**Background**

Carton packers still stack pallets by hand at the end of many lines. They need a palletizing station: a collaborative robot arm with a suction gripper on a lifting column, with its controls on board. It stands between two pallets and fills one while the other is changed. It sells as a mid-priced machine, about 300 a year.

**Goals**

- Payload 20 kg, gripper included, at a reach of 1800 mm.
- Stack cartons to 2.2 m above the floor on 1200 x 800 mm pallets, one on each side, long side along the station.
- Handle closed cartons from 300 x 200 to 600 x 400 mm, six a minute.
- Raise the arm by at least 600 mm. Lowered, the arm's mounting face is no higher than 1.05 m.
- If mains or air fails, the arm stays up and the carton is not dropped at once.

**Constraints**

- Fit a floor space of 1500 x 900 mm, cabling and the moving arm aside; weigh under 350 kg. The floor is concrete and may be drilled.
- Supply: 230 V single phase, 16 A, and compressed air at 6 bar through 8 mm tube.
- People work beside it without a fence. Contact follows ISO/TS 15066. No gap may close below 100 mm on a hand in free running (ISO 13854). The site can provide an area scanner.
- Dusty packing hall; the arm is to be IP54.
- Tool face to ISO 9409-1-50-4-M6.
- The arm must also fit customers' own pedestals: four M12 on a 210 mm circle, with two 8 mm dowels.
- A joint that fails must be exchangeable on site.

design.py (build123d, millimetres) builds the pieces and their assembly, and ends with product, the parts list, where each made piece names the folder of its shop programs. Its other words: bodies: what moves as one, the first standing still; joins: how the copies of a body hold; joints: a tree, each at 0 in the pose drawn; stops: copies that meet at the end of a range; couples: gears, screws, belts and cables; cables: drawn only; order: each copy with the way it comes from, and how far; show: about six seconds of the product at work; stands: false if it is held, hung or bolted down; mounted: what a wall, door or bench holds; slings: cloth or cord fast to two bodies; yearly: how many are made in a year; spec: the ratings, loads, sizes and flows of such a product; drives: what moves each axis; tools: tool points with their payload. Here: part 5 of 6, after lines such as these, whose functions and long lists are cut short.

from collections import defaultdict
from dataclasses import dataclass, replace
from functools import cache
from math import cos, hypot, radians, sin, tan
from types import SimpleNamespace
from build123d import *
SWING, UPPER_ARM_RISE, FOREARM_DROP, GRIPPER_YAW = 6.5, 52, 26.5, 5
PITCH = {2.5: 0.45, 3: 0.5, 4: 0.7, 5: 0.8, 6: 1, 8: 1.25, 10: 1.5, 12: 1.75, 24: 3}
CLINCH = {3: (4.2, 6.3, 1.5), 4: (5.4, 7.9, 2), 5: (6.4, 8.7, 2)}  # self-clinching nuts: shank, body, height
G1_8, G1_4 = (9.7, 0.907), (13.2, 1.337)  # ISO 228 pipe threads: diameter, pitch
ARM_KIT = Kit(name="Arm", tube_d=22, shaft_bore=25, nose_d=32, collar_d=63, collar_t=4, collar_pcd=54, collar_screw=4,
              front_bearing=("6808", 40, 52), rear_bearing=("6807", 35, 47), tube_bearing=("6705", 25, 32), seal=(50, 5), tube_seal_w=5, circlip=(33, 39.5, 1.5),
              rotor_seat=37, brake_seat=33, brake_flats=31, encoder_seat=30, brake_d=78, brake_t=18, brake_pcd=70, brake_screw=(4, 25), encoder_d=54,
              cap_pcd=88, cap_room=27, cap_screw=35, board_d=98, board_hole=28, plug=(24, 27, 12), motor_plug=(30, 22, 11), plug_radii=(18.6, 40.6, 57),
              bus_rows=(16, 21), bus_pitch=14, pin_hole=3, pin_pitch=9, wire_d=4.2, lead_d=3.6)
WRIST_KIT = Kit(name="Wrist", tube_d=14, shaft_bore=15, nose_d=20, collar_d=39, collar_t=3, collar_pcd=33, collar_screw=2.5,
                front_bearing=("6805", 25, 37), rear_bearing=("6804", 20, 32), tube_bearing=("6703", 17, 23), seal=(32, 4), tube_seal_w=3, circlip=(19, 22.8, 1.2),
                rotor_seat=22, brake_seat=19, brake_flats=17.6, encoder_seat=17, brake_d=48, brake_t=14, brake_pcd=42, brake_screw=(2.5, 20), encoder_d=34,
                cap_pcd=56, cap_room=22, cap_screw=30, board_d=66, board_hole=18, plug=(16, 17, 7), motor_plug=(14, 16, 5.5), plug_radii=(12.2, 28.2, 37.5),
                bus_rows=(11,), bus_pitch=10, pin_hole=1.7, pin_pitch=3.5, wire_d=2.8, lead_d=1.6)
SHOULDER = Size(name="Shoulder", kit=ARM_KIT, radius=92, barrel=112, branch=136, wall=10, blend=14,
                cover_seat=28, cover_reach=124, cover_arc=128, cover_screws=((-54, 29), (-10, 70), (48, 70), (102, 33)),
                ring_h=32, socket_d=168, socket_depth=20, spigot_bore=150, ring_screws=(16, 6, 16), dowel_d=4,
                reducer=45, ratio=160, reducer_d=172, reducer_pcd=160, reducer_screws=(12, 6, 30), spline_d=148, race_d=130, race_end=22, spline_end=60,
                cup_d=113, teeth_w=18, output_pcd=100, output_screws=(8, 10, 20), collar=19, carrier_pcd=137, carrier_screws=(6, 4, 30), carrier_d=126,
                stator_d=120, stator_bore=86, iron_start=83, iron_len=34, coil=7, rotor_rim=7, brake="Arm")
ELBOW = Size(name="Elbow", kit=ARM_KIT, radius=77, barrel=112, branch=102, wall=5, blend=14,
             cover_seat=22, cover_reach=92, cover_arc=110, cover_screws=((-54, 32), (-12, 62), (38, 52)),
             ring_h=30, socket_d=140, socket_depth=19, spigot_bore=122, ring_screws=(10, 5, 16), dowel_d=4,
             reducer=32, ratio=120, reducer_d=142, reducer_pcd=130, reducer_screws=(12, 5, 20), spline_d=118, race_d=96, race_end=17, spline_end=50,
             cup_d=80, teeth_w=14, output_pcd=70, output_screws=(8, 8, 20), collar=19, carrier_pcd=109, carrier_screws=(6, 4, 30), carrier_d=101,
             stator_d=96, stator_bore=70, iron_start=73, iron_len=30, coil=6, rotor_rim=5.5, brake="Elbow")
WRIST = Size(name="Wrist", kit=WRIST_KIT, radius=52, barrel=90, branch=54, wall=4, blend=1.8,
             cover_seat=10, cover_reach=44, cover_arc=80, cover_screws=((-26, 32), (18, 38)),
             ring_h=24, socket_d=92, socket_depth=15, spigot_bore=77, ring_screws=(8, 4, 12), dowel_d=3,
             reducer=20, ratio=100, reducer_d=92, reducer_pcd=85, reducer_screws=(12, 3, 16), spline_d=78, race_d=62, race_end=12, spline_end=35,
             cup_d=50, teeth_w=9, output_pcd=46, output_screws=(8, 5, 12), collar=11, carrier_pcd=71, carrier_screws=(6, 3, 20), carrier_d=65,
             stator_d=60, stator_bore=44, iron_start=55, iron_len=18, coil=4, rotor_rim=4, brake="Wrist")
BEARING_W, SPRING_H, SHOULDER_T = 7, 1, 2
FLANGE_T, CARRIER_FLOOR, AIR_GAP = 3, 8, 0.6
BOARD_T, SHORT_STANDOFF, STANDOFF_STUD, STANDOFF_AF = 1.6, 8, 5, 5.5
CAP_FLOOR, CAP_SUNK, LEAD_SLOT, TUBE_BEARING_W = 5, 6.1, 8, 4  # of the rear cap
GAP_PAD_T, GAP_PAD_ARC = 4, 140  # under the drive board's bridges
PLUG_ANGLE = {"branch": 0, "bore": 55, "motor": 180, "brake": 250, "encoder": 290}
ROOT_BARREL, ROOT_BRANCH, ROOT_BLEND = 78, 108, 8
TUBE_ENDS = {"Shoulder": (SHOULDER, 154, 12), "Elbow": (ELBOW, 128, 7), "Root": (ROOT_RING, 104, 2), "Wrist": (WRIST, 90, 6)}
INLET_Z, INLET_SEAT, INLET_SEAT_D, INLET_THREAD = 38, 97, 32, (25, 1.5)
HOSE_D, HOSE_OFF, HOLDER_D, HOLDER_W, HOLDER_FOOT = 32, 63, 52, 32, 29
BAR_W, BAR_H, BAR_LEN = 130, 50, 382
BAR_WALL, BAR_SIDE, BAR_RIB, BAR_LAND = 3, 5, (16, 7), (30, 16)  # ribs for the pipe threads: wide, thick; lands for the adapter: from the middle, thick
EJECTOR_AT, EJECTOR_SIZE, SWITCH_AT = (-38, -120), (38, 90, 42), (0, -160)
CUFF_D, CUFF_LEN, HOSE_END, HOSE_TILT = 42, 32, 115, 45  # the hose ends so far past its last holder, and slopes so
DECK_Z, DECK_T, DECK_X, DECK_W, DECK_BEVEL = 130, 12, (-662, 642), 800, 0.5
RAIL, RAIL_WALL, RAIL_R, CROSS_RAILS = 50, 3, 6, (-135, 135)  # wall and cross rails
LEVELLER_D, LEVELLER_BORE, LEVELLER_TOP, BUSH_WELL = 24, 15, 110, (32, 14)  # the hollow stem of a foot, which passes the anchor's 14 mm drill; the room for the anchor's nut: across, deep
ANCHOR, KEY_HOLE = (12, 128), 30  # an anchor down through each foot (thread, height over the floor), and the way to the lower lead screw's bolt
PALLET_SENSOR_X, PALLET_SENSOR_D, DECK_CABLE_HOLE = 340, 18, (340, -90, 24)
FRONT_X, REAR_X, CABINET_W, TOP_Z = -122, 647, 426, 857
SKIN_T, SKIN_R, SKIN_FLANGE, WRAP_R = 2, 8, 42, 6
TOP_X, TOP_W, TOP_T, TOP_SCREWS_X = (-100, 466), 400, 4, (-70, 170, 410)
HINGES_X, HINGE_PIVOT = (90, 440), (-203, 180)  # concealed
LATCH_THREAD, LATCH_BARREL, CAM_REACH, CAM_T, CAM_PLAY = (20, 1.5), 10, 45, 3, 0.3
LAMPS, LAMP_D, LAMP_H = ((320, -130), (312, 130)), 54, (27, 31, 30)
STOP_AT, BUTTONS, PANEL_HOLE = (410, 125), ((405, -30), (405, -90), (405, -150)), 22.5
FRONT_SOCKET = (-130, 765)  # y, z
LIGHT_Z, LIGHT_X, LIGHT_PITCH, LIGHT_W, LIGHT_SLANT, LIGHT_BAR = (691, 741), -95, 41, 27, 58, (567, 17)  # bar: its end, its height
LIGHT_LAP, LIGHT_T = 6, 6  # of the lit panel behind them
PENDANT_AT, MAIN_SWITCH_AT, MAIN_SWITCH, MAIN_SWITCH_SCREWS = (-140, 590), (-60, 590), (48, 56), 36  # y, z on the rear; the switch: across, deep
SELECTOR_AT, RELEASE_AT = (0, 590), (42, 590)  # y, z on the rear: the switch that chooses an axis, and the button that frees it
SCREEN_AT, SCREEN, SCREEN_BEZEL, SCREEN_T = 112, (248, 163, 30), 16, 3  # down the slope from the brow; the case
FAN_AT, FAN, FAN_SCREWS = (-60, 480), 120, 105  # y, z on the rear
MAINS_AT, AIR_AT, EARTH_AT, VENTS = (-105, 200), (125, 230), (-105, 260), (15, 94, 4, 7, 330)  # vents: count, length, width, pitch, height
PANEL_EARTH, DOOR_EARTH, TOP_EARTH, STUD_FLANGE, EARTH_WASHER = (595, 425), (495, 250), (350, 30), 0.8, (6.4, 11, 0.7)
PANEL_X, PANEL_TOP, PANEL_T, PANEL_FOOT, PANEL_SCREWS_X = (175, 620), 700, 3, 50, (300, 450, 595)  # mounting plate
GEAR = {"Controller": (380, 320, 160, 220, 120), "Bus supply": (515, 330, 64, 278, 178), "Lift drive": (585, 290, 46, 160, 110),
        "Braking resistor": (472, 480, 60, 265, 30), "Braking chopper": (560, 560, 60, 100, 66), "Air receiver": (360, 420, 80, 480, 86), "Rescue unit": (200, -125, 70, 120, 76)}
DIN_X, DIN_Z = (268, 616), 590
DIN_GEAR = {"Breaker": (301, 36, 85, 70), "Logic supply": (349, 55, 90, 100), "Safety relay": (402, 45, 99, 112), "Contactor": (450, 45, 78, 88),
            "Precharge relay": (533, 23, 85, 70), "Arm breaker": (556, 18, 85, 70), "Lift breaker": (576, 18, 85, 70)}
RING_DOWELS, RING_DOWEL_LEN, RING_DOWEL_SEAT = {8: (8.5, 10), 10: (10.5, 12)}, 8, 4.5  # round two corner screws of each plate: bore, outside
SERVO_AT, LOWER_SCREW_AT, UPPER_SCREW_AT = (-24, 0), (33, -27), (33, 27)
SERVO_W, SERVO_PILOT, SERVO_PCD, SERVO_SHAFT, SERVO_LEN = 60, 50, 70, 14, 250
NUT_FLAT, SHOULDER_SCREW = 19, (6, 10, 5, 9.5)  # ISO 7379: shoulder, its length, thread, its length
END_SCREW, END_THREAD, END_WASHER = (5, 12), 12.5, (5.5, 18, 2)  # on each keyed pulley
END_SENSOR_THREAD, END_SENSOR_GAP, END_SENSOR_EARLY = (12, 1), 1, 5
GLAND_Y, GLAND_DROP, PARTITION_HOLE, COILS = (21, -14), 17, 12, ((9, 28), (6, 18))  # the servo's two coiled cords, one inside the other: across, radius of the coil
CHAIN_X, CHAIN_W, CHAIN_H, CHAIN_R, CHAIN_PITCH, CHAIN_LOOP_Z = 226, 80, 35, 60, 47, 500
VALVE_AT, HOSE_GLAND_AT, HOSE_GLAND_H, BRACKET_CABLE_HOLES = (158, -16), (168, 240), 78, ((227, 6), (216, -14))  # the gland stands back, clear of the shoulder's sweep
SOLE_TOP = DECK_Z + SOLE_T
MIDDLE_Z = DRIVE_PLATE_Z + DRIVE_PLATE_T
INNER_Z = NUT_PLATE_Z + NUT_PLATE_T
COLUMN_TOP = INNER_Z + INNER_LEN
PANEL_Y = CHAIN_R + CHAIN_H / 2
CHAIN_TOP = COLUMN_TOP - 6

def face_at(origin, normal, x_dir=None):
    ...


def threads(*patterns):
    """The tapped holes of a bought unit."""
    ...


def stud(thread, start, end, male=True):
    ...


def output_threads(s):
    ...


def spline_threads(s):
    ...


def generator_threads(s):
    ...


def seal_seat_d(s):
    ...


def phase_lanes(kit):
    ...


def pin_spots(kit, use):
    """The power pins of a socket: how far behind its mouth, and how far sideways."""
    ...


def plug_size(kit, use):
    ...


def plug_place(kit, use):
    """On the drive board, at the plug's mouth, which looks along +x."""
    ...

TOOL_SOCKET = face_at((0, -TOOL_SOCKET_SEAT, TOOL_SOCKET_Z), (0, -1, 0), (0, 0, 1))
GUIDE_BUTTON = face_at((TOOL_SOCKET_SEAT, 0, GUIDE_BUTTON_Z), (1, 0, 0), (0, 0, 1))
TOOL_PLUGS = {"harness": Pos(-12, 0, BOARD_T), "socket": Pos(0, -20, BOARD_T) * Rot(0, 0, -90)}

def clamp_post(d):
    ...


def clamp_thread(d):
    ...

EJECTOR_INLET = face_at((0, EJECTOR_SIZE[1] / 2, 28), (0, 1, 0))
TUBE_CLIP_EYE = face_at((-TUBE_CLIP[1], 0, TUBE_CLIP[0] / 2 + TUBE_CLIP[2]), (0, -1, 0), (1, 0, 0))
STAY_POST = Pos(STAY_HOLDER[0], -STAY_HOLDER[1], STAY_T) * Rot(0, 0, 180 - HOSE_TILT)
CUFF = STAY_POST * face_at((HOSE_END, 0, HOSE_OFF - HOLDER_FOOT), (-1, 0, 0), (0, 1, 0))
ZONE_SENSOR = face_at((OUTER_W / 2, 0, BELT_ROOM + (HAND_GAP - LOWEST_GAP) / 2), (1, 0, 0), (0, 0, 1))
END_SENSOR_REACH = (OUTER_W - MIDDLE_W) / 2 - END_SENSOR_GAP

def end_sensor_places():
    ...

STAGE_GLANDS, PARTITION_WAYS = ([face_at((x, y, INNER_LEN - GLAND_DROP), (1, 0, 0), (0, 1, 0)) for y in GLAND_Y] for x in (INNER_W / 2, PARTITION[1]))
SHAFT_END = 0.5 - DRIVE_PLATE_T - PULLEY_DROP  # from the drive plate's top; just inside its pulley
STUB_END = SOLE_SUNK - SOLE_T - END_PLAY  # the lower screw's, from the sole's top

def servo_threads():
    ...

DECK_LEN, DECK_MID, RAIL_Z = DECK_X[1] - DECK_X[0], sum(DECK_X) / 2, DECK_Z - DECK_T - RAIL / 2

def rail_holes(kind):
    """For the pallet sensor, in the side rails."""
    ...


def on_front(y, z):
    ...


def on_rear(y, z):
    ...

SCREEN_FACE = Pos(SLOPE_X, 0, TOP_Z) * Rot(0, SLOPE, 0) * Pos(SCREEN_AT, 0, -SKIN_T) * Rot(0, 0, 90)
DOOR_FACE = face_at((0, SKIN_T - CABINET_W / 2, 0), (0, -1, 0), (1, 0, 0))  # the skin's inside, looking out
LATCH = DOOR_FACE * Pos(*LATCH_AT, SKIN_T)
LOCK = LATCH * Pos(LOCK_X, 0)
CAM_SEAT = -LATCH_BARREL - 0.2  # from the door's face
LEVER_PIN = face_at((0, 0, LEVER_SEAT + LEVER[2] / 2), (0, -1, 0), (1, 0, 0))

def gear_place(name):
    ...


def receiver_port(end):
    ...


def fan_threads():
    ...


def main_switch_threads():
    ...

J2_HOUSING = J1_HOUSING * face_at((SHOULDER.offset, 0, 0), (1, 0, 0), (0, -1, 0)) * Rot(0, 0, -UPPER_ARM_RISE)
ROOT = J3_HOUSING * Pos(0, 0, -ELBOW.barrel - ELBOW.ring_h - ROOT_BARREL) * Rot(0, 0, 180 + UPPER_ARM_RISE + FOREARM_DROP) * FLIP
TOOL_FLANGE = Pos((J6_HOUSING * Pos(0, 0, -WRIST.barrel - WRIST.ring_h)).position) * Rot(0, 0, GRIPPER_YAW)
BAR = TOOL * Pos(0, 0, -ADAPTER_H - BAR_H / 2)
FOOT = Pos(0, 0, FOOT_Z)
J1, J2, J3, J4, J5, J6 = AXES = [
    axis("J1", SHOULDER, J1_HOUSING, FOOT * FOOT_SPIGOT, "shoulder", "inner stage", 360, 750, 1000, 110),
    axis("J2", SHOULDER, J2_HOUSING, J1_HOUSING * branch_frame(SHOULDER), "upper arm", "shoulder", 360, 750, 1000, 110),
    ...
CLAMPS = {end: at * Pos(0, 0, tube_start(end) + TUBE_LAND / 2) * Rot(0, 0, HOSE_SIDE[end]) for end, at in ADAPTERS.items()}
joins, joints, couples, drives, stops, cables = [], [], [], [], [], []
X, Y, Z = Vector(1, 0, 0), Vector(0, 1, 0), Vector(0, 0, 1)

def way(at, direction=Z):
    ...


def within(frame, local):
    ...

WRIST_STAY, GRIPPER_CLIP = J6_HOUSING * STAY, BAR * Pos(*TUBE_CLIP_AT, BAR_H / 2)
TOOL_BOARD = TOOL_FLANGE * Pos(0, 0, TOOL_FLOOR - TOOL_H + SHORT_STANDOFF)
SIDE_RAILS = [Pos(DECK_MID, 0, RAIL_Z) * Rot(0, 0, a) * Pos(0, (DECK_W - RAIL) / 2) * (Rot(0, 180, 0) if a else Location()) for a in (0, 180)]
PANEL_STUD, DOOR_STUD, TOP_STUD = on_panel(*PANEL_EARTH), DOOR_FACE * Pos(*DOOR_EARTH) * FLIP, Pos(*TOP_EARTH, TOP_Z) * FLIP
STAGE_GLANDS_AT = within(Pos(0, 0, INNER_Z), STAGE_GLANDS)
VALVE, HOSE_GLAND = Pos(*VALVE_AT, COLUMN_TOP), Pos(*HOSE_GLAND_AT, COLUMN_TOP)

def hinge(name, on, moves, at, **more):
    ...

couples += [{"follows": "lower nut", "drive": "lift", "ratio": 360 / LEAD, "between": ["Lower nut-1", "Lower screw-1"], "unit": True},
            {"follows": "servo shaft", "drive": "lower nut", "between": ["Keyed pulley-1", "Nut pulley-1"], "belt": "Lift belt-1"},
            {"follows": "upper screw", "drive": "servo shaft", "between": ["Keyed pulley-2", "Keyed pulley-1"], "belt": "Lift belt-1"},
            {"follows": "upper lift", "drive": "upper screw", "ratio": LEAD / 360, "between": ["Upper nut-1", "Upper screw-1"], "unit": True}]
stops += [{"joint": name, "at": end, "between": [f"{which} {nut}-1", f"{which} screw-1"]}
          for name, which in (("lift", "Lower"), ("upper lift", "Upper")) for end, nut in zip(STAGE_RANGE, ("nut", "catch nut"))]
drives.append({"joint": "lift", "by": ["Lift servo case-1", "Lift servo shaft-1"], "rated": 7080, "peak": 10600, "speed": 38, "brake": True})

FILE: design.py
# With the payload at full reach J2 holds 740 N m and J3 330; over the pallets, 500 and 250. The brakes hold 1280 and 540.
# Shut in, at 16 kPa in the air gap, the motors give 765 N m at J2, 335 at J3 and 65 at a wrist for any length of time; J4 holds 62.
# J1 and J2 are rated by their motors (6 N m x 160 x 0.78), J3 by its reducer's limit for the mean load, which a cycle with the empty way back stays under.
# The ranges are the bare arm's. With the hose on, the controller keeps J1 between -180 and 125, J4 between -60 and 110, J5 within 20 and J6 within 180, and the arm off the station
ELBOW_BENT = UPPER_ARM_RISE + FOREARM_DROP
for j in AXES:
    on, moves = (j.output, j.case) if j in (J1, J2) else (j.case, j.output)
    bent_by = ELBOW_BENT if j is J3 else 0
    hinge(j.name, on, moves, j.core, range=[-j.limit - bent_by, j.limit - bent_by])
    hinge(j.rotor, j.case, j.rotor, j.core * Pos(0, 0, j.size.iron_start))
    couples.append({"follows": j.rotor, "drive": j.name, "ratio": j.size.ratio * (1 if moves == j.case else -1), "between": j.gears, "unit": True})
    drives.append({"joint": j.name, "by": [j.stator, j.magnets], "rated": j.rated, "peak": j.peak, "speed": j.speed, "brake": True})

# The latch keeps the door shut; open, the hinges' friction (12 N m against its 9) keeps it from falling
hinge("door", "frame", "door", face_at((sum(HINGES_X) / 2, *HINGE_PIVOT), X), range=[0, 90], after={"lock": 90, "latch lever": 90, "latch": 90}, holds_by=["Latch cam-1", "Door frame-1"])
hinge("latch", "door", "latch", LATCH, after={"lock": 90, "latch lever": 90}, holds_by=["Latch spindle-1", "Latch case-1"])  # it stops after a quarter turn inside its case
hinge("latch lever", "latch", "latch lever", LATCH * LEVER_PIN, range=[0, 90], after={"lock": 90}, holds_by="hand")
hinge("lock", "door", "lock", LOCK, holds_by=["Latch lock-1", "Latch case-1"])  # its tumblers hold it, and it too stops after a quarter turn
stops += [{"joint": "door", "at": 0, "between": ["Door-1", "Door frame-1"]}, {"joint": "door", "at": 90, "between": ["Hinge arm-1", "Hinge leaf-1"]},
          {"joint": "latch lever", "at": 0, "between": ["Latch lever-1", "Latch case-1"]}, {"joint": "latch lever", "at": 90, "between": ["Latch lever-1", "Latch spindle-1"]}]

# ================================================================ electrics and air
# 230 V AC, 16 A: inlet gland -> main switch -> 20 A breaker -> bus supply and logic supply. The earth wire goes to the stud in the rear.
#   From there one wire each runs to the bus supply, the door and the mounting plate (with rail, logic supply and deck), and from the plate to the top.
#   The door takes a key, and every terminal behind it is finger-safe (IP20).
# 48 V DC, 62 A: bus supply -> two contactors in series -> 25 A breaker -> lift drive, and -> 50 A breaker -> the controller's terminals -> arm cable -> each drive board in turn.
#   J1 and J2 draw 58 A at peak and 43 A at rated power, J3 38 A at peak, each wrist 10 A, the lift 27 A; the controller keeps their sum under 62 A, and the wrists' under 20 A.
#   Wires are 6 mm2 PTFE to J3, then 2.5 mm2 behind a 20 A fuse under the elbow's cover. They pass the bores with bare crimp contacts, which then click into their keyed plugs.
#   Each drive board feeds its motor (three-phase bridge), its brake (24 V by PWM) and its read head (3.3 V); CAN runs with the power wires.
#   The lift drive feeds the lift servo by a cord of 3 x 2.5 mm2, and its brake and encoder by a second one.
#   The chopper lies on the arm's side of the 50 A breaker, and puts the braking resistor on the bus above 54 V: 79 A, 4.3 kW.
#   A stop from full speed returns 2.3 kW for 0.5 s, J2 lowering the payload 1 kW, and a working cycle under 150 W in the mean.
# 48 V brake line, 4 A: a fuse in the controller -> two of the safety relay's contacts -> a core of the arm cable -> each drive board. It alone feeds the brakes and the boards' logic.
# 48 V rescue, 5 A: while the release button is held, the rescue unit's battery feeds the brake line through a diode, with or without mains, and frees by CAN the one joint that the selector names.
#   That joint's bridge shorts its motor, so that it sinks slowly and is pushed by hand. Set to the lift, the unit feeds the lift drive, which creeps up at 10 mm/s.
# 24 V DC, 10 A: logic supply -> controller and safety relay. The controller serves touch panel, lamps, status light, buttons, fan, end sensors, pallet sensors, pressure switch, air valve,
#   release valve, the rescue unit's charger, and the data of pendant and front socket. The tool board makes 24 V, 0.5 A for the tool socket, and reads the vacuum switch and the guide button.
# Stop: the safety relay has inputs of two channels for the stop button, the pendant's stop and enabling switch, the front socket's outside stop and scanner, and the zone sensor,
#   and of one for the braking resistor's thermostat. The drives brake under power for 0.5 s; then it opens the brake line, the lift drive's torque-off input, both contactors
#   and the precharge relay, so that all seven brakes close, whatever a sinking arm feeds into the bus. The air valve stays open, so the carton stays on.
# Start: once both contactors' mirror contacts, in their coils' leads, show them open, the safety relay closes the first and the precharge relay, whose 10 ohms bridge the second.
#   The drives' 5 mF are full in 0.15 s; after 0.5 s it closes the second contactor, and then the brake line.
# Hand zone: the lift's last 204 mm bring bracket and top plate down to 26 and 67 mm over the cabinet. Below the zone sensor the safety relay gives the lift torque
#   only while the scanner's field is clear, or at 10 mm/s while the pendant's enabling switch is held. From 76 mm/s the lift stops in 8 mm.
# Air, 6 bar in 8 mm tube: service unit -> receiver -> chain -> valve -> inside the hose -> ejector -> the gripper's chamber -> cups, which lift 1000 N at -60 kPa.
#   If the supply falls under 5 bar, the pressure switch has the carton set down: the receiver runs the ejector for 3 s, and then its non-return valve holds the vacuum.
#   The service unit's shut-off valve takes a padlock, and with it shut the receiver empties through the ejector.
# A lead of several cores is drawn as one cable
BLACK, RED, BLUE, CONTROL, EARTH = "black rubber", "#b3261e rubber", "#2f7fd0 plastic", "#77797c rubber", "#8fb82e rubber"


def via(body, point, direction, frame=Location()):
    return [body, (frame * Pos(point)).position, way(frame, Vector(direction).normalized())]


def cable(d, finish, *through):
    cables.append({"d": d, "finish": finish, "through": list(through)})


def backward(stations):
    return [[body, point, -direction, *rest] for body, point, direction, *rest in stations[::-1]]


def abreast(body, frame, point, direction):
    """A station of the harness, whose wires lie side by side along the frame's y."""
    return [*via(body, point, direction, frame), way(frame, Y)]


def harness(kit, stations):
    """Two power wires, with the CAN pair and the brake line between them."""
    for before, here in zip(stations, stations[1:]):
        here[3] *= 1 if here[3].dot(before[3]) >= 0 else -1
    for lane, finish in ((-1, RED), (0, "#d9c93a rubber"), (1, BLACK)):
        cable(kit.wire_d, finish, *[[body, point + side * lane * (kit.wire_d + 0.2), direction] for body, point, direction, side in stations])


def plug_frame(j, use):
    return j.core * Pos(0, 0, j.size.board_at) * plug_place(j.size.kit, use) * Pos(0, 0, plug_size(j.size.kit, use)[2] / 2)


def through_bore(j, beyond):
    """From the drive board down the wire tube and out of the output flange."""
    s, kit = j.size, j.size.kit
    turn_r = kit.plug_radii[0]
    return [abreast(j.case, plug_frame(j, "bore"), (0, 0, 0), X), abreast(j.case, plug_frame(j, "bore"), (turn_r, 0, -turn_r), -Z), abreast(j.output, beyond, (0, 0, s.socket_depth), -Z)]


def from_branch(j):
    return [abreast(j.case, plug_frame(j, "branch"), (0, 0, 0), X)]


def branch_mouth(j):
    return [abreast(j.case, j.housing, (j.size.branch + j.size.socket_depth, 0, 0), X)]


harness(ARM_KIT, through_bore(J1, J1.spigot) + [abreast("inner stage", FOOT, (42, 0, INLET_Z), X), abreast("inner stage", FOOT, (INLET_SEAT - 12, 0, INLET_Z), X)])
harness(ARM_KIT, through_bore(J2, J2.spigot) + backward(from_branch(J1)))
harness(ARM_KIT, from_branch(J2) + branch_mouth(J2) + backward(from_branch(J3) + branch_mouth(J3)))
harness(WRIST_KIT, through_bore(J3, J3.spigot) + [abreast("forearm", ROOT, (ROOT_BARREL, 0, 0), X)] + backward(from_branch(J4) + branch_mouth(J4)))
harness(WRIST_KIT, through_bore(J4, J4.spigot) + backward(from_branch(J5)))
harness(WRIST_KIT, through_bore(J5, J5.spigot) + backward(from_branch(J6)))
harness(WRIST_KIT, through_bore(J6, J6.spigot) + [abreast("hand", TOOL_BOARD * TOOL_PLUGS["harness"], (0, 0, WRIST_KIT.plug[2] / 2), -X)])

for j in AXES:
    s, kit, edge = j.size, j.size.kit, j.size.kit.board_d / 2
    motor, brake, encoder = (j.core * Rot(0, 0, PLUG_ANGLE[use]) for use in ("motor", "brake", "encoder"))
    into = lambda use: via(j.case, (0, 0, 0), -X, plug_frame(j, use))
    lead, outside, level = kit.cap_pcd / 2 - 1, edge + kit.lead_d / 2 + 0.5, s.board_at + BOARD_T
    for y, (_, pole), finish in zip(phase_lanes(kit), pin_spots(kit, "motor"), (RED, BLACK, BLUE)):
        cable(kit.lead_d, finish, via(j.case, (lead, y, s.carrier_end - CARRIER_FLOOR - 1), Z, motor), via(j.case, (lead, y, s.carrier_end + 1), Z, motor),
              via(j.case, (outside, y, s.read_head_at - 1), Z, motor), via(j.case, (outside, y, level + kit.motor_plug[2] / 2 - outside + kit.plug_radii[1]), Z, motor),
              via(j.case, (0, pole, 0), -X, plug_frame(j, "motor")))
    cable(1.4, RED, via(j.case, (kit.brake_d / 2, 0, s.carrier_end + 5), X, brake), via(j.case, (edge + 1.5, 0, s.carrier_end + 16), Z, brake), via(j.case, (edge + 1.5, 0, level - 3.5), Z, brake), into("brake"))
    cable(1.2, "white plastic", via(j.case, (kit.brake_d / 2 - 1, 0, s.read_head_at - 1.5), X, encoder), via(j.case, (edge - 3, 0, s.read_head_at - 1.5), X, encoder),
          via(j.case, (edge + 1.8, 0, s.read_head_at + 3.5), Z, encoder), via(j.case, (edge + 1.8, 0, level - 3.2), Z, encoder), into("encoder"))
cable(2, CONTROL, via("hand", (0, 0, 2), X, TOOL_BOARD * TOOL_PLUGS["socket"]), via("hand", (0, 0, -9), Z, TOOL_FLANGE * TOOL_SOCKET))
for k, finish in enumerate((RED, BLACK)):
    cable(1.2, finish, via("hand", (0, 1.4 * k, -9), -Z, TOOL_FLANGE * GUIDE_BUTTON), via("hand", (36, -1, 1.4 * k - 11), (0, -0.5, 1), TOOL_FLANGE), via("hand", (18, -27, 1.4 * k - 7), (-1, -0.6, 0), TOOL_FLANGE),
          via("hand", (0, 2.5, 1.2 + 1.4 * k), -X, TOOL_BOARD * TOOL_PLUGS["socket"]))


def holder(end, body, sense):
    """Into and out of a hose holder."""
    return [via(body, (TUBE_ENDS[end][1] / 2 + HOSE_OFF, 0, sense * along), Z * sense, CLAMPS[end]) for along in (-HOLDER_W / 2, HOLDER_W / 2)]


# The hose slides in the four holders on the links, so that its loops feed each other and the wrist; the fifth grips it.
# It is a polyurethane robot conduit that bends to a radius of 65: over a pallet's low, near rows it coils once behind the wrist
LAST_HOLDER, HOSE_CUFF = WRIST_STAY * STAY_POST * Pos(0, 0, HOSE_OFF - HOLDER_FOOT), WRIST_STAY * CUFF
cable(HOSE_D, "#242224 rubber", via("inner stage", (0, 0, HOSE_GLAND_H - 20), Z, HOSE_GLAND), via("inner stage", (0, 0, HOSE_GLAND_H + 10), Z, HOSE_GLAND),
      via("inner stage", (22, -70, 255), (0.3, -1, 0.8), HOSE_GLAND), via("shoulder", (15, -310, 328), (-0.4, -1, 0.15), HOSE_GLAND), *holder("Shoulder", "upper arm", 1),
      via("upper arm", (470, -112, 0), X, J2_HOUSING), *holder("Elbow", "upper arm", -1), via("upper arm", (858, -188, -35), (1, -0.48, -0.5), J2_HOUSING),
      via("upper arm", (943, -201, -140), (0.35, 0.45, -1), J2_HOUSING), via("forearm", (-70, 136, 0), (1, -0.1, 0), ROOT), *holder("Root", "forearm", 1),
      via("forearm", (410, 104, 0), X, ROOT), *holder("Wrist", "forearm", -1),
      *[via(J6.case, (along, 0, 0), X, LAST_HOLDER) for along in (-HOLDER_W / 2, HOLDER_W / 2, HOSE_END - 6)])
# Out of the cuff, the air tube and the release valve's two wires hang in a loop of 380 mm, which lets J6 make half a turn each way.
EJECTOR, CLIP_EYE = BAR * Pos(*EJECTOR_AT, BAR_H / 2), GRIPPER_CLIP * TUBE_CLIP_EYE
VALVE_WIRES = [(1.6, finish, 3.3 + 1.7 * k, via("hand", (0, EJECTOR_SIZE[1] / 2, 38 + 2 * k), -Y, EJECTOR)) for k, finish in enumerate((CONTROL, BLACK))]
for d, finish, lift, end in [(8, BLACK, -1.6, via("hand", (0, 0, 10), -Z, EJECTOR * EJECTOR_INLET)), *VALVE_WIRES]:
    cable(d, finish, *[via(J6.case, (0, -lift, z), -Z, HOSE_CUFF) for z in (6, 0)], via(J6.case, (-124, 175, 76 + lift), (0.1, 1, -0.45), BAR),
          via("hand", (-78, 254, 52 + lift), (1, 0.1, -0.2), BAR), via("hand", (-37, 190, 40 + lift), (-0.15, -1, -0.1), BAR),
          *[via("hand", (0, lift, z), Z, CLIP_EYE) for z in (-8, 8)], via("hand", (-57, 0, 53 + lift), (0.05, -1, 0.15), BAR), end)
cable(5, BLACK, via("hand", (0, 0, 14), Z, TOOL_FLANGE * TOOL_SOCKET), via("hand", (-34, -100, 138), (-0.3, -0.6, 1), BAR), via("hand", (-40, -140, 165), (0.3, -1, -0.3), BAR),
      via("hand", (*SWITCH_AT, BAR_H / 2 + 24), -Z, BAR))


def terminal(name, x=0):
    """The start of a cable at a unit's terminal strip."""
    *_, height, depth = GEAR[name]
    return via("frame", (x, height / 2 - 16, depth + 10), Z, gear_place(name))


def clamp(name, end, x=0, y=0):
    """The start of a cable at the top (+1) or bottom (-1) of a module on the rail."""
    middle, _, height, depth = DIN_GEAR[name]
    return via("frame", (middle + x, PANEL_Y - depth + 30 + y, DIN_Z + end * height / 2), Z * end)


def wire(d, finish, start, *rest):
    """Between two starts, by way of any (point, direction) in the cabinet."""
    cable(d, finish, start, *[via("frame", *p) for p in rest[:-1]], *backward(rest[-1:]))


def in_chain(x):
    x += CHAIN_X
    return [via("frame", (x, CHAIN_R, PANEL_TOP), -Z), via("middle stage", (x, CHAIN_R, CHAIN_LOOP_Z), -Z), via("middle stage", (x, 0, CHAIN_LOOP_Z - CHAIN_R), -Y),
            via("middle stage", (x, -CHAIN_R, CHAIN_LOOP_Z), Z), via("inner stage", (x, -CHAIN_R, CHAIN_TOP), Z)]


def round_panel(z, front=0):
    """Round the mounting plate's edge, from its back to its front."""
    return [((PANEL_X[1] + 11, y, z), -Y) for y in (PANEL_Y + 30, front)]


def up_to_chain(x, y, z):
    return [via("frame", (x, y, 520), Z), via("frame", (x, y, z - 70), Z), via("frame", (x - 12, 8, z), (-0.6, 1, 0))]


NEXT_CONTACTOR = DIN_GEAR["Contactor"][1] + 2
MAINS_IN, AIR_IN = via("frame", (0, 0, -10), -Z, on_rear(*MAINS_AT)), on_rear(*AIR_AT) * Pos(0, 0, -12)
SWITCH = on_rear(*MAIN_SWITCH_AT) * Pos(0, 0, -SKIN_T)
cable(10, BLACK, via("frame", (0, 0, 30), -Z, on_rear(*MAINS_AT)), MAINS_IN, via("frame", (596, -145, 250), Z), via("frame", (596, -145, 520), Z), via("frame", (-MAIN_SWITCH[0] / 2, -12, -44), X, SWITCH))
wire(7, BLACK, via("frame", (0, 0, -MAIN_SWITCH[1]), -Z, SWITCH), ((400, -60, 570), -X), ((304, -10, 505), Y), clamp("Breaker", -1))
EARTH_STUD = via("frame", (0, 0, -16), -Z, on_rear(*EARTH_AT))
wire(4, EARTH, MAINS_IN, ((600, MAINS_AT[0], 230), Z), EARTH_STUD)
wire(4, EARTH, EARTH_STUD, ((570, -150, 360), Z), terminal("Bus supply", 20))
wire(4, EARTH, EARTH_STUD, ((598, -100, 340), Z), ((595, -30, 425), Y), via("frame", (0, 0, 13), Z, PANEL_STUD))
wire(4, EARTH, via("frame", (0, 0, 13), Z, PANEL_STUD), ((600, 22, 520), Z), ((560, 22, 710), (-1, 0, 0.6)), via("frame", (0, 0, 12), Z, TOP_STUD))
cable(4, EARTH, EARTH_STUD, via("frame", (560, -120, 235), -X), via("frame", (500, -135, 300), (-1, 0, 0.3)), via("frame", (465, -140, 265), -Z), via("door", (0, 0, 12), -Z, DOOR_STUD))
wire(5, BLACK, clamp("Breaker", 1, -8), ((318, 20, 668), X), clamp("Logic supply", 1))
wire(7, BLACK, clamp("Breaker", 1, 8, -6), ((430, -70, 690), (1, -1, -0.3)), ((520, -160, 520), -Z), terminal("Bus supply", 8))
wire(8, RED, terminal("Bus supply", -18), ((480, -150, 520), Z), ((455, -70, 668), Y), clamp("Contactor", 1))
wire(6, RED, clamp("Contactor", -1, -10), ((470, 20, 522), X), clamp("Contactor", -1, NEXT_CONTACTOR))
wire(6, RED, clamp("Contactor", 1, NEXT_CONTACTOR + 10), ((533, 28, 658), X), clamp("Arm breaker", 1))
wire(5, RED, clamp("Contactor", 1, NEXT_CONTACTOR, -8), ((540, 16, 672), X), clamp("Lift breaker", 1))
wire(5, RED, clamp("Lift breaker", -1), ((576, -10, 505), -Y), ((577, -75, 430), -Z), terminal("Lift drive", -10))
wire(6, RED, clamp("Arm breaker", -1), ((545, -10, 512), (-0.5, -1, 0)), ((455, -100, 490), -Z), terminal("Controller", 68))
wire(3, RED, clamp("Contactor", -1, NEXT_CONTACTOR + 12, 12), ((521, 35, 536), X), clamp("Precharge relay", -1))
wire(3, RED, clamp("Precharge relay", 1, 0, 10), ((522, 44, 644), -X), clamp("Contactor", 1, NEXT_CONTACTOR + 14, 22))
wire(3, CONTROL, clamp("Safety relay", -1, 18, 44), ((475, 42, 510), X), clamp("Precharge relay", -1, 6, -8))
wire(3, CONTROL, clamp("Safety relay", -1, 16, 16), ((460, 0, 500), X), ((590, -60, 470), -Z), terminal("Lift drive", 7))
wire(8, BLACK, terminal("Bus supply", -6), ((470, -160, 430), -X), terminal("Controller", 56))
wire(6, BLACK, terminal("Bus supply", 0), ((545, -150, 440), (1, 0, -0.5)), ((574, -105, 375), (0, 1, -0.8)), terminal("Lift drive", -15))
wire(6, RED, terminal("Braking chopper", -22), ((610, 178, 540), (0.4, 0, -1)), *round_panel(492, 60), ((600, 34, 492), -X), clamp("Arm breaker", -1, 0, 14))
wire(6, BLACK, terminal("Braking chopper", -14), ((600, 185, 530), (0.4, 0, -1)), *round_panel(402), ((600, -125, 420), (-1, -0.5, 0.3)), terminal("Bus supply", 14))
wire(10, BLACK, terminal("Braking chopper", 14), ((515, 187, 595), -X), ((484, 156, 596), -Y), terminal("Braking resistor", -12))
wire(3, CONTROL, terminal("Braking resistor", 12), ((440, 135, 680), Z), ((425, PANEL_Y, 722), -Y), clamp("Safety relay", 1, 14, 44))
wire(7, CONTROL, terminal("Rescue unit", 10), ((285, -140, 330), Z), terminal("Controller", -63))
wire(5, BLACK, terminal("Rescue unit", 22), ((300, -155, 255), X), ((520, -140, 290), (1, 0, 0.5)), terminal("Lift drive", 12))
for k, at in enumerate((SELECTOR_AT, RELEASE_AT)):
    wire(3, CONTROL, via("frame", (0, 0, -30), -Z, on_rear(*at)), ((596 - 4 * k, at[0] - 12, 570), -Z), ((612, -55 - 4 * k, 420), -Z), ((612, -80, 200 + 4 * k), (0, -1, -1)),
         ((540, -135, 160 + 4 * k), -X), ((330, -130, 225 + 4 * k), (-1, 0, 0.6)), terminal("Rescue unit", -4 * k))
wire(4, CONTROL, via("frame", (0, 6.5, 0), -Z, AIR_IN), ((612, 136, 258), (0, 0.5, 1)), ((622, 134, 291), (0.5, -0.7, 0.6)), *round_panel(300), ((600, -122, 310), (-1, -0.6, 0)), ((480, -165, 350), (-1, 0, 0.4)), terminal("Controller", 62))
wire(4, CONTROL, terminal("Lift drive", 3), ((575, -135, 320), (-0.5, -1, 0)), ((470, -150, 340), (-1, 0, 0.4)), terminal("Controller", 46))
wire(4, CONTROL, clamp("Logic supply", -1), ((365, -70, 470), (0, -1, -1)), terminal("Controller", 0))
wire(3, CONTROL, clamp("Logic supply", -1, 18), ((376, 10, 532), X), clamp("Safety relay", -1, -17, 16))

wire(3, CONTROL, clamp("Safety relay", -1, 0), ((395, -75, 470), (0, -1, -1)), terminal("Controller", 8))
for k in (0, 1):
    wire(4, CONTROL, clamp("Safety relay", 1, 14, 10 + 16 * k), ((426 + 24 * k, 21 + 8 * k, 655 + 17 * k), (1, 1.4 - 1.1 * k, 0)), clamp("Contactor", 1, k * NEXT_CONTACTOR - 14, 18))
wire(4, CONTROL, via("frame", (*STOP_AT, TOP_Z + TOP_T - 48), -Z), ((408, 40, 740), (0, -1, -0.8)), clamp("Safety relay", 1, -4))
for k, (x, y, below) in enumerate([(*LAMPS[0], 22), (*LAMPS[1], 22), *[(*at, 38) for at in BUTTONS]]):
    wire(3, CONTROL, via("frame", (x, y, TOP_Z + TOP_T - below), -Z), ((350 + 8 * k, -112, 660), -Z), ((350 + 8 * k, -112, 480), -Z), terminal("Controller", -36 + 6 * k))
for k, finish in enumerate((RED, BLACK)):
    wire(1.6, finish, via("frame", (2 * k, -FAN / 2, -14), -Y, on_rear(*FAN_AT)), ((560, -165, 390 + 2 * k), -X), terminal("Controller", 38 + 2 * k))
wire(5, CONTROL, via("frame", (0, 0, -20), -Z, on_front(*FRONT_SOCKET)), ((240, -135, 470), (1, 0, -0.6)), terminal("Controller", -70))
wire(5, CONTROL, via("frame", (0, 0, -20), -Z, on_rear(*PENDANT_AT)), ((470, -172, 530), (-1, 0, -0.6)), terminal("Controller", 12))
wire(4, CONTROL, via("frame", (0, 6, -20), -Z, on_rear(*PENDANT_AT)), ((520, -130, 640), (-1, 0, 0.5)), ((425, -45, 705), (-0.4, 1, 0)), clamp("Safety relay", 1, 6, -4))
wire(4, CONTROL, via("frame", (0, 6, -20), -Z, on_front(*FRONT_SOCKET)), ((200, -130, 740), X), ((372, -45, 712), (0.5, 1, -0.2)), clamp("Safety relay", 1, -14, -4))
wire(4, CONTROL, via("frame", (0, 0, 35), Z, Pos(0, 0, SOLE_TOP) * ZONE_SENSOR), ((158, -40, 305), (0, -1, 0.4)), ((230, -98, 380), (1, 0, 1)), ((345, -50, 492), (1, 0.4, 0.2)), clamp("Safety relay", -1, -14, -4))
wire(5, CONTROL, via("frame", (-90, 0, -SCREEN[2]), -Z, SCREEN_FACE), ((392, -128, 600), -Z), terminal("Controller", 4))
for k, finish in enumerate((RED, BLACK)):
    wire(1.6, finish, via("frame", (300 + 2 * k, LIGHT_Z[0] + 8, -LIGHT_T), -Z, DOOR_FACE), ((341 + 2 * k, -130, 640), -Z), ((341 + 2 * k, -112, 480), -Z), terminal("Controller", 2 * k - 42))
for k, at in enumerate(within(Pos(0, 0, SOLE_TOP), end_sensor_places())):
    wire(4, CONTROL, via("frame", (0, 0, 35), Z, at), ((150, -20, at.position.Z), -Y), ((220, -112 - 8 * k, 300 + 140 * k), X), terminal("Controller", 16 + 6 * k))
for k, at in enumerate(SIDE_RAILS):
    hole_x, hole_y = DECK_CABLE_HOLE[0] + 6 * k - 3, DECK_CABLE_HOLE[1]
    wire(4, CONTROL, via("frame", (0, 0, -30), -Z, at * rail_holes("side")[0].places[0]), ((hole_x, (2 * k - 1) * -(DECK_W / 2 - RAIL - 5), RAIL_Z), Y * (2 * k - 1)),
         ((hole_x, hole_y, DECK_Z - DECK_T), Z), ((hole_x, hole_y, DECK_Z + 30), Z), ((400 + 6 * k, -105, 340), Z), terminal("Controller", 27 + 5 * k))

TOP = Pos(0, 0, COLUMN_TOP)
cable(13, BLACK, terminal("Controller", -54), *up_to_chain(324, -105, 790), *in_chain(19), via("inner stage", (CHAIN_X + 20, -33, 40), (-0.2, 1, 0.6), TOP),
      via("inner stage", (INLET_SEAT + 104, 0, INLET_Z), -X, FOOT))
# The servo's two cords are coiled the opposite way round, so that they can't mesh, in a chamber of their own behind the partition.
SERVO_TOP, COIL_TOP, COIL_TURNS, COIL_AT = MIDDLE_Z + SERVO_LEN, COLUMN_TOP - GLAND_DROP - 6, 12, (SERVO_AT[0] - 1, 0)
COIL_PITCH = (COIL_TOP - SERVO_TOP - 50) / COIL_TURNS
for (d, r), sense, (x, y), gland, way_in in zip(COILS, (1, -1), BRACKET_CABLE_HOLES, STAGE_GLANDS_AT, within(Pos(0, 0, INNER_Z), PARTITION_WAYS)):
    spiral = [via("inner stage" if a < 180 * COIL_TURNS else "middle stage", (0, 0, COIL_TOP - COIL_PITCH * a / 360), (0, sense, -COIL_PITCH / (6.28 * r)), Pos(*COIL_AT) * Rot(0, 0, sense * (90 + a)) * Pos(r, 0))
              for a in range(0, 360 * COIL_TURNS + 1, 90)]
    cable(d, "#35383a rubber", terminal("Lift drive", 2 * sense - 4), via("frame", (575, -128 - 6 * sense, 420), Z), via("frame", (420, -120, 724 + 6 * sense), (-1, 0.4, 0.3)),
          *up_to_chain(294 + 6 * sense, -75, 770)[2:], *in_chain(x - CHAIN_X), via("inner stage", (x, (y - CHAIN_R) / 2, (y + CHAIN_R) / 2 - 3), Y, TOP), via("inner stage", (x, y, -3), -Z, TOP),
          via("inner stage", (x - 3 * d - 3, y, -3 * d - 6), -X, TOP), via("inner stage", (0, 0, 30), -Z, gland), via("inner stage", (0, 0, -2), -Z, way_in), *spiral,
          via("middle stage", (SERVO_AT[0] - r * 0.85, sense * 10, SERVO_TOP), -Z))
cable(4, BLACK, terminal("Controller", -45), *up_to_chain(335, -95, 755), *in_chain(9), via("inner stage", (28, 0, 16), -X, VALVE))
for x, finish in ((3.3, CONTROL), (5, BLACK)):
    cable(1.6, finish, via("inner stage", (x + 6, 11, 14), Y, VALVE), via("inner stage", (x, -24, 14), Y, HOSE_GLAND), *[via("inner stage", (x, 0, z), Z, HOSE_GLAND) for z in (38, HOSE_GLAND_H - 20)])
RECEIVER_IN, RECEIVER_OUT = (via("frame", (0, 0, 0), Z, gear_place("Air receiver") * receiver_port(end)) for end in (-1, 1))
wire(8, BLUE, via("frame", (0, 0, 0), -Z, AIR_IN), ((390, AIR_AT[0], 150), -X), RECEIVER_IN)
cable(8, BLUE, RECEIVER_OUT, via("frame", (290, 100, 765), (-1, -0.5, 0)), *in_chain(-19), via("inner stage", (32, -43, 19), (-1, 0.1, 0.3), VALVE), via("inner stage", (0, -11, 14), Y, VALVE))
cable(8, BLUE, via("inner stage", (-2, 11, 14), Y, VALVE), via("inner stage", (-1.6, -24, 14), Y, HOSE_GLAND), via("inner stage", (-1.6, 0, 38), Z, HOSE_GLAND), via("inner stage", (-1.6, 0, HOSE_GLAND_H - 20), Z, HOSE_GLAND))


# ================================================================ pieces
SILVER, GREY, DARK = "#bfc0c4 paint", "#8a888c paint", "#3b3739 paint"
pieces = {}


def made(name, material, finish, **more):
    pieces[name] = {"folder": name.lower().replace(" ", "_"), "material": material, "finish": finish} | more


def bought(name, what, material, finish, grams, **more):
    pieces[name] = {"bought": what, "material": material, "finish": finish, "grams": grams} | more


# Grams of the outer ring, inner ring, flexspline, circular spline and wave generator; the motor; grams of stator and rotor.
CATALOGUE = {SHOULDER: ((1140, 2150, 460, 1610, 1050), "frameless motor 120 x 34, 48 V 1.85 kW 2950 rpm", (1420, 680)),
             ELBOW: ((650, 850, 190, 1200, 310), "frameless motor 96 x 30, 48 V 1.1 kW 3000 rpm", (750, 380)),
             WRIST: ((220, 270, 65, 350, 85), "frameless motor 60 x 18, 48 V 260 W 3000 rpm", (165, 95))}
BRAKES = {SHOULDER: ("8 N m 24 V 12 W", (430, 55)), ELBOW: ("4.5 N m 24 V 12 W", (430, 55)), WRIST: ("1.2 N m 24 V 6 W", (120, 14))}  # grams of body and disc
for s, (reducer_grams, motor, motor_grams) in CATALOGUE.items():
    made(f"{s.name} housing", "aluminium A356", SILVER)
    made(f"{s.name} cover", "ABS", SILVER)
    made(f"{s.name} output flange", "aluminium 6061-T6", "aluminium")
    made(f"{s.name} bearing flange", "aluminium 6061-T6", "aluminium")
    made(f"{s.name} motor carrier", "aluminium 6061-T6", "aluminium")
    made(f"{s.name} rotor shaft", "alloy steel 42CrMo4", "steel")
    made(f"{s.name} wire tube", "alloy steel 42CrMo4", "steel")
    made(f"{s.name} band", "rubber EPDM", "#a4a5a9 rubber")
    reducer = f"strain wave reducer size {s.reducer}, {s.ratio}:1, hollow, with crossed roller bearing"
    tapped_holes = {"bearing inner ring": output_threads(s), "circular spline": spline_threads(s), "wave generator": generator_threads(s)}
    for part, grams in zip(("bearing outer ring", "bearing inner ring", "flexspline", "circular spline", "wave generator"), reducer_grams):
        bought(f"{s.name} {part}", reducer, "steel", "steel", grams, **({"threads": threads(tapped_holes[part])} if part in tapped_holes else {}))
    bought(f"{s.name} stator", motor, "steel", "copper", motor_grams[0])
    bought(f"{s.name} rotor", motor, "steel", "blackened steel", motor_grams[1])
    bought(f"{s.brake} brake body", f"spring-applied brake {BRAKES[s][0]}", "steel", "blackened steel", BRAKES[s][1][0])
    bought(f"{s.brake} brake disc", f"spring-applied brake {BRAKES[s][0]}", "steel", "steel", BRAKES[s][1][1])
    bought(f"{s.name} V-ring", f"flat axial lip seal, made to size, bore {seal_seat_d(s)}", "rubber NBR", "black rubber", round(s.radius / 12))
    bought(f"{s.name} cover seal", "self-adhesive EPDM foam strip 2.4 x 1.4", "foam", "#4a4a4c foam", 1)

for kit, (share, bus_amps, motor_amps, peak) in {ARM_KIT: (1, 50, 50, 90), WRIST_KIT: (0.4, 20, 15, 30)}.items():
    made(f"{kit.name} drive board", "FR4", "green plastic")
    made(f"{kit.name} rear cap", "aluminium 6061-T6", "aluminium")
    for end, (number, bore, outside), width in (("front", kit.front_bearing, BEARING_W), ("rear", kit.rear_bearing, BEARING_W), ("tube", kit.tube_bearing, TUBE_BEARING_W)):
        what = f"BEARING {number}" if number in ("6804", "6805") else f"ball bearing {number}-2RS, {bore} x {outside} x {width}"
        bought(f"{kit.name} {end} bearing inner", what, "steel", "steel", round(0.3 * bore * (width / BEARING_W) ** 2))
        bought(f"{kit.name} {end} bearing outer", what, "steel", "steel", round(0.4 * outside * (width / BEARING_W) ** 2))
    bought(f"{kit.name} wave spring", f"bearing preload wave spring {kit.front_bearing[2]}, free height 2.4", "spring steel", "steel", 2)
    bought(f"{kit.name} circlip", f"spiral retaining ring without lugs, for a DIN 471 groove {kit.rear_bearing[1]} x {kit.circlip[2]}", "spring steel", "blackened steel", round(4 * share, 1), flexible=True)
    bought(f"{kit.name} shaft seal", f"radial shaft seal {kit.front_bearing[1]} x {kit.seal[0]} x {kit.seal[1]}", "rubber NBR", "black rubber", round(8 * share))
    bought(f"{kit.name} tube seal", f"radial shaft seal {kit.tube_d} x {kit.nose_d} x {kit.tube_seal_w}", "rubber NBR", "black rubber", round(4 * share))
    bought(f"{kit.name} motor encoder", f"magnetic encoder ring {kit.encoder_d}, 17 bit", "steel", "blackened steel", round(50 * share))
    bought(f"{kit.name} output encoder", f"magnetic encoder ring {kit.encoder_d - 12} on a hub, 19 bit absolute", "steel", "blackened steel", round(28 * share))
    bought(f"{kit.name} read head", f"dual-track encoder read head {kit.brake_d}, 3.3 V", "FR4", "blue plastic", round(16 * share))
    bought(f"{kit.name} gap pad", f"self-adhesive thermal gap pad {GAP_PAD_T}, 5 W/m K, cut to size", "silicone", "#8f9bb0 silicone", round(22 * share))
    bought(f"{kit.name} wire bush", f"slit rubber cable bush for a {kit.tube_d - 2} mm hole", "rubber EPDM", "black rubber", 1)
    bought(f"{kit.name} power plug", f"keyed plug with crimp contacts and its socket, 2 poles of {bus_amps} A ({peak} A peak) and 3 signal poles", "PA6", "yellow plastic", round(20 * share ** 2))
    bought(f"{kit.name} motor plug", f"keyed plug with crimp contacts and its socket, 3 poles of {motor_amps} A ({peak} A peak)", "PA6", "yellow plastic", round(20 * share ** 2))
bought("Fused plug", "keyed plug with crimp contacts, fuse holder and socket, 2 poles of 50 A and 3 signal poles", "PA6", "yellow plastic", 22)
bought("Wrist fuse", "miniature blade fuse 20 A 58 V", "PA6", "white plastic", 0.6)
bought("Board spacer", "spacer sleeve 3.2 x 6 x 4", "brass", "brass", 0.7)
made("Root band", "rubber EPDM", "#a4a5a9 rubber")
bought("Signal plug", "keyed plug and right-angle socket, 1.25 mm pitch", "PA6", "white plastic", 1)

for name in ("Forearm root", "Foot", "Upper arm tube", "Forearm tube"):
    made(name, "aluminium A356", SILVER)
for end, (_, d, _) in TUBE_ENDS.items():
    made(f"{end} tube adapter", "aluminium 6061-T6", "aluminium")
    bought(f"{end} clamp liner", f"rubber liner for a {d} mm pipe clamp", "rubber EPDM", "black rubber", round(0.45 * d))
    bought(f"{end} clamp strap", f"two-screw pipe clamp {d}, plain half", "stainless steel 304", "stainless steel", round(d / 2 + 5))
    bought(f"{end} clamp saddle", f"two-screw pipe clamp {d}, half with M8 post", "stainless steel 304", "stainless steel", round(d / 2 + 30),
           threads=threads(clamp_thread(d)) + [{"male": True, "d": 8, "pitch": PITCH[8], "from": clamp_post(d).position, "to": (clamp_post(d) * Pos(0, 0, 10)).position}])
made("Tool flange", "aluminium 6061-T6", "aluminium")
made("Tool board", "FR4", "green plastic")
bought("Tool socket", "M8 panel socket, 8 poles", "brass", "nickel", 6, threads=stud((8, 1), 0, -9))
bought("Guide button", "sealed push button M8, 24 V", "stainless steel 304", "stainless steel", 8, threads=stud((8, 1), 0, -9))
bought("Arm connector", "M23 hybrid socket with plug, thread M25x1.5: four contacts of 30 A, two a pole, and four for CAN and brake line", "brass", "nickel", 190, threads=stud(INLET_THREAD, 0, -12))
bought("Hose holder", "conduit holder for 32 mm hose", "PA6", "black plastic", 45, threads=stud(8, 0, 13, male=False))
bought("Hose gland", "flanged conduit gland for 32 mm hose", "PA6", "black plastic", 50)

made("Gripper adapter", "aluminium 6061-T6", "aluminium")
made("Gripper body", "aluminium 6063-T6", "aluminium")
made("End cap", "aluminium 6061-T6", "#6b9bd6 paint")
made("End gasket", "rubber NBR", "black rubber")
made("Hose stay", "mild steel S235", "zinc steel")
bought("Hose cuff", "end cuff for 32 mm hose", "PA6", "black plastic", 22)
bought("Tube clip", "rubber-lined pipe clip DIN 3016, 12 x 15", "steel", "zinc steel", 8)
bought("Cup nipple", "suction cup fitting G1/8 with sealing ring, 0.8 flow restrictor and touch valve", "aluminium", "aluminium", 12, threads=stud(G1_8, 0, -BAR_RIB[1]))
bought("Suction cup", "bellows suction cup 42, 3.5 folds", "silicone", "#b0101c silicone", 13)
bought("Ejector", "multi-stage vacuum ejector with non-return valve and normally closed release valve 24 V, 6 bar, -85 kPa, 340 l/min, G1/4 with sealing ring", "PA6", "white plastic", 240, threads=stud(G1_4, 0, -7))
bought("Vacuum switch", "vacuum switch G1/8 with sealing ring, 24 V", "stainless steel 304", "stainless steel", 20, threads=stud(G1_8, 0, -7))
bought("Air valve", "3/2 solenoid valve 24 V 2 W, normally open", "aluminium", "#3f7fb8 plastic", 90)

for name in ("Outer stage", "Middle stage", "Inner stage"):
    made(name, "aluminium 6063-T6", "anodised aluminium")
for name in ("Column sole", "Drive plate", "Nut plate", "Top plate"):
    made(name, "aluminium 6061-T6", "aluminium")
made("Slide pad", "acetal (POM)", "white plastic")
made("Gib", "mild steel S235", "zinc steel")
made("Chain bracket", "mild steel S235", GREY)
made("Belt cover", "galvanised steel DX51D", "zinc steel")
made("Wiper", "rubber NBR", "black rubber")
made("Wiper frame", "aluminium 5052-H32", "anodised aluminium")
# The lead screws come with their ends and nuts machined; their collars are pinned on
LOWER_UNIT, UPPER_UNIT = (f"lead screw Tr20x4 {kind} nut 80, steel catch nut and wipers" for kind in ("right-hand with turning", "left-hand with flanged"))
bought("Lower screw", LOWER_UNIT, "steel", "steel", 1030, threads=stud(8, STUB_END, STUB_END + 16, male=False))
bought("Lower nut", LOWER_UNIT, "bronze", "bronze", 300)
bought("Lower catch nut", LOWER_UNIT, "steel", "blackened steel", 40)
bought("Upper screw", UPPER_UNIT, "steel", "steel", 1120, threads=stud(END_SCREW[0], SHAFT_END, SHAFT_END + END_THREAD, male=False))
bought("Upper nut", UPPER_UNIT, "bronze", "bronze", 330)
bought("Upper catch nut", UPPER_UNIT, "steel", "blackened steel", 40)
bought("Grease nipple", "flush drive-in grease nipple DIN 3405, 6", "steel", "zinc steel", 0.7)
bought("Shoulder screw", "shoulder screw ISO 7379 6 x 10, M5", "steel", "blackened steel", 6, threads=stud(SHOULDER_SCREW[2], -SHOULDER_SCREW[1], -SHOULDER_SCREW[1] - SHOULDER_SCREW[3]))
for bore, d in RING_DOWELS.values():
    bought(f"Ring dowel {d}", f"ring dowel {d} x {bore} x {RING_DOWEL_LEN}", "steel", "steel", 1.5)
for name, what, grams in (("Nut", "double-row angular contact bearing 3906, 30 x 47 x 13", 75), ("Screw", "double-row angular contact bearing 3202, 15 x 35 x 16", 66)):
    bought(f"{name} bearing inner", what, "steel", "steel", grams // 3)
    bought(f"{name} bearing outer", what, "steel", "steel", grams - grams // 3)
SERVO = "servo gear motor 60, 48 V 750 W 4000 rpm with brake, encoder and 7:1 planetary gearbox"
bought("Lift servo case", SERVO, "aluminium", "black paint", 3200, threads=threads(servo_threads()))
bought("Lift servo shaft", SERVO, "steel", "steel", 150, threads=stud(END_SCREW[0], SHAFT_END, SHAFT_END + END_THREAD, male=False))
bought("Nut pulley", "timing pulley 5MGT, 28 teeth, bore 30", "steel", "steel", 110)
bought("Keyed pulley", "timing pulley 5MGT, 28 teeth, bore 14 with keyway", "steel", "steel", 195)
bought("Parallel key", "parallel key DIN 6885 A 5 x 5 x 16", "steel", "steel", 3)
bought("Circlip", "retaining ring DIN 471 30 x 1.5", "spring steel", "blackened steel", 3.3, flexible=True)
bought("Screw spacer", "spacer sleeve 15.2 x 20 x 11", "steel", "steel", 11)
bought("End washer", "washer DIN 440 5.5 x 18 x 2", "steel", "zinc steel", 3.6)
bought("Sole washer", "large washer ISO 7093, 8.4 x 24 x 2", "steel", "zinc steel", 6.2)
bought("Lift belt", "timing belt GT3 320-5MGT-15", "rubber", "black rubber", 20)
bought("End sensor", "inductive sensor M12 with lock nut, 3 mm on any metal, 24 V", "brass", "nickel", 25, threads=stud(END_SENSOR_THREAD, 0, -END_SENSOR_REACH))
bought("Zone sensor", "inductive safety sensor M12 with lock nut, two outputs, PL d, 24 V", "brass", "nickel", 30, threads=stud(END_SENSOR_THREAD, 0, -END_SENSOR_REACH))
bought("Stage gland", "cable gland M16, for 5 to 10 mm", "PA6", "black plastic", 8, threads=stud((16, 1.5), 0, -8))
bought("Energy chain", "energy chain 80 x 35, R60, pitch 47, with strain relief in both ends", "PA6", "#1e2422 plastic", 1450)

for name in ("Deck", "Side rail", "End rail", "Cross rail", "Foot bush"):
    made(name, "mild steel S235", DARK)
for name in ("Door side", "Far side", "Cabinet front", "Cabinet rear", "Door", "Door frame"):
    made(name, "steel DC01", GREY)
made("Cabinet top", "mild steel S235", "#a3a2a5 paint")
made("Mounting plate", "galvanised steel DX51D", "zinc steel")
bought("Levelling foot", "levelling foot 90 with hollow M24 stem, bore 15, for a through anchor", "steel", "zinc steel", 850, threads=stud(LEVELLER_D, LEVELLER_TOP, 32))
bought("Floor anchor", "bonded anchor rod M12 with resin capsule", "steel", "zinc steel", 110, threads=stud(ANCHOR[0], ANCHOR[1], 0))
pieces["Anchor nut"] = {"bought": "ISO4032 M12"}
pieces["Lock nut"] = {"bought": "ISO4035 M24"}
bought("Pallet sensor", "photoelectric sensor M18, 24 V", "brass", "nickel", 40, threads=stud((PALLET_SENSOR_D, 1), 0, -30))
bought("Hinge leaf", "concealed weld-on friction hinge, 90 degrees, 6 N m", "mild steel S235", GREY, 45)
bought("Hinge arm", "concealed weld-on friction hinge, 90 degrees, 6 N m", "mild steel S235", GREY, 95)
LATCH_UNIT = "flush quarter-turn latch with fold-out lever, key lock and friction seal"
bought("Latch lever", LATCH_UNIT, "zinc", "chrome", 10)
bought("Latch lock", LATCH_UNIT, "zinc", "chrome", 12)
bought("Latch case", LATCH_UNIT, "zinc", "chrome", 58, threads=stud(LATCH_THREAD, 0, -LATCH_BARREL))
bought("Latch nut", "lock nut M20x1.5", "steel", "zinc steel", 10, threads=stud(LATCH_THREAD, 0, 5, male=False))
bought("Latch spindle", LATCH_UNIT, "zinc", "chrome", 12, threads=stud(4, CAM_SEAT - CAM_T + 0.2, CAM_SEAT + 7, male=False))
bought("Latch cam", "cranked cam 45 for a quarter-turn latch", "steel", "zinc steel", 23)
pieces["Latch washer"] = {"bought": "ISO7089 M4"}
pieces["Foot washer"] = {"bought": "ISO7089 M12"}
bought("Keeper washer", "heavy washer DIN 7349, 4.3 x 12 x 1.6", "steel", "zinc steel", 1.2)
bought("Earth washer", "toothed lock washer DIN 6797 A 6.4", "spring steel", "zinc steel", 0.4)
bought("Rail grommet", "rubber cable bush for a 10 mm hole", "rubber EPDM", "black rubber", 0.3)
bought("Deck grommet", "rubber cable bush for a 24 mm hole", "rubber EPDM", "black rubber", 1)
bought("Bracket grommet", "rubber cable bush for a 16 mm hole", "rubber EPDM", "black rubber", 0.5)
bought("Partition grommet", "rubber cable bush for a 12 mm hole", "rubber EPDM", "black rubber", 0.4)
bought("Earth stud", "weld stud ISO 13918 M6x12", "mild steel S235", "copper", 2.5, threads=stud(6, STUD_FLANGE, 12))
pieces["Earth nut"] = {"bought": "ISO4032 M6"}
for d in CLINCH:
    pieces[f"Clinch nut M{d}"] = {"bought": f"CLINCH M{d}"}
bought("Fan", "fan 120 x 25, 24 V 4 W", "PBT-GF30", "black plastic", 160, threads=threads(fan_threads()))
bought("Front socket", "flanged socket for conveyor, scanner and outside stop, 24 V", "zinc", "nickel", 60)
bought("Pendant socket", "flanged socket for the arm's teach pendant, with bridging plug, 24 V", "zinc", "nickel", 60)
bought("Touch panel", "touch panel 10 inch, 24 V 10 W", "aluminium", "#2d3036 paint", 1200)
bought("Main switch", "two-pole load-break switch 230 V 25 A", "PA6", "grey plastic", 130, threads=threads(main_switch_threads()))
bought("Switch handle", "padlockable handle for a load-break switch", "PA6", "#c0281e plastic", 30)
bought("Status light", "self-adhesive opal LED panel, cut to size, 24 V 6 W", "acrylic", "white plastic", 170)
bought("Inlet gland", "cable gland M20", "PA6", "black plastic", 12, threads=stud((20, 1.5), 0, -10))
bought("Gland nut", "lock nut M20x1.5", "PA6", "black plastic", 3, threads=stud((20, 1.5), 0, 5, male=False))
bought("DIN rail", "top-hat rail EN 60715 35 x 7.5", "steel", "zinc steel", 85)
bought("Controller", "robot controller with safety board and I/O, 24 V 40 W", "aluminium", "#2d3036 paint", 3200)
bought("Bus supply", "power supply 230 V to 48 V 3000 W, with terminal covers", "aluminium", "aluminium", 4000)
bought("Lift drive", "servo drive 48 V 30 A with brake output, torque-off and limited-speed inputs", "PC", "black plastic", 700)
bought("Braking resistor", "braking resistor 0.68 ohm 400 W (5 kW for 2 s) with thermostat", "aluminium", "aluminium", 950)
bought("Braking chopper", "braking chopper for a 48 V bus, on at 54 V, 100 A", "aluminium", "#2d3036 paint", 450)
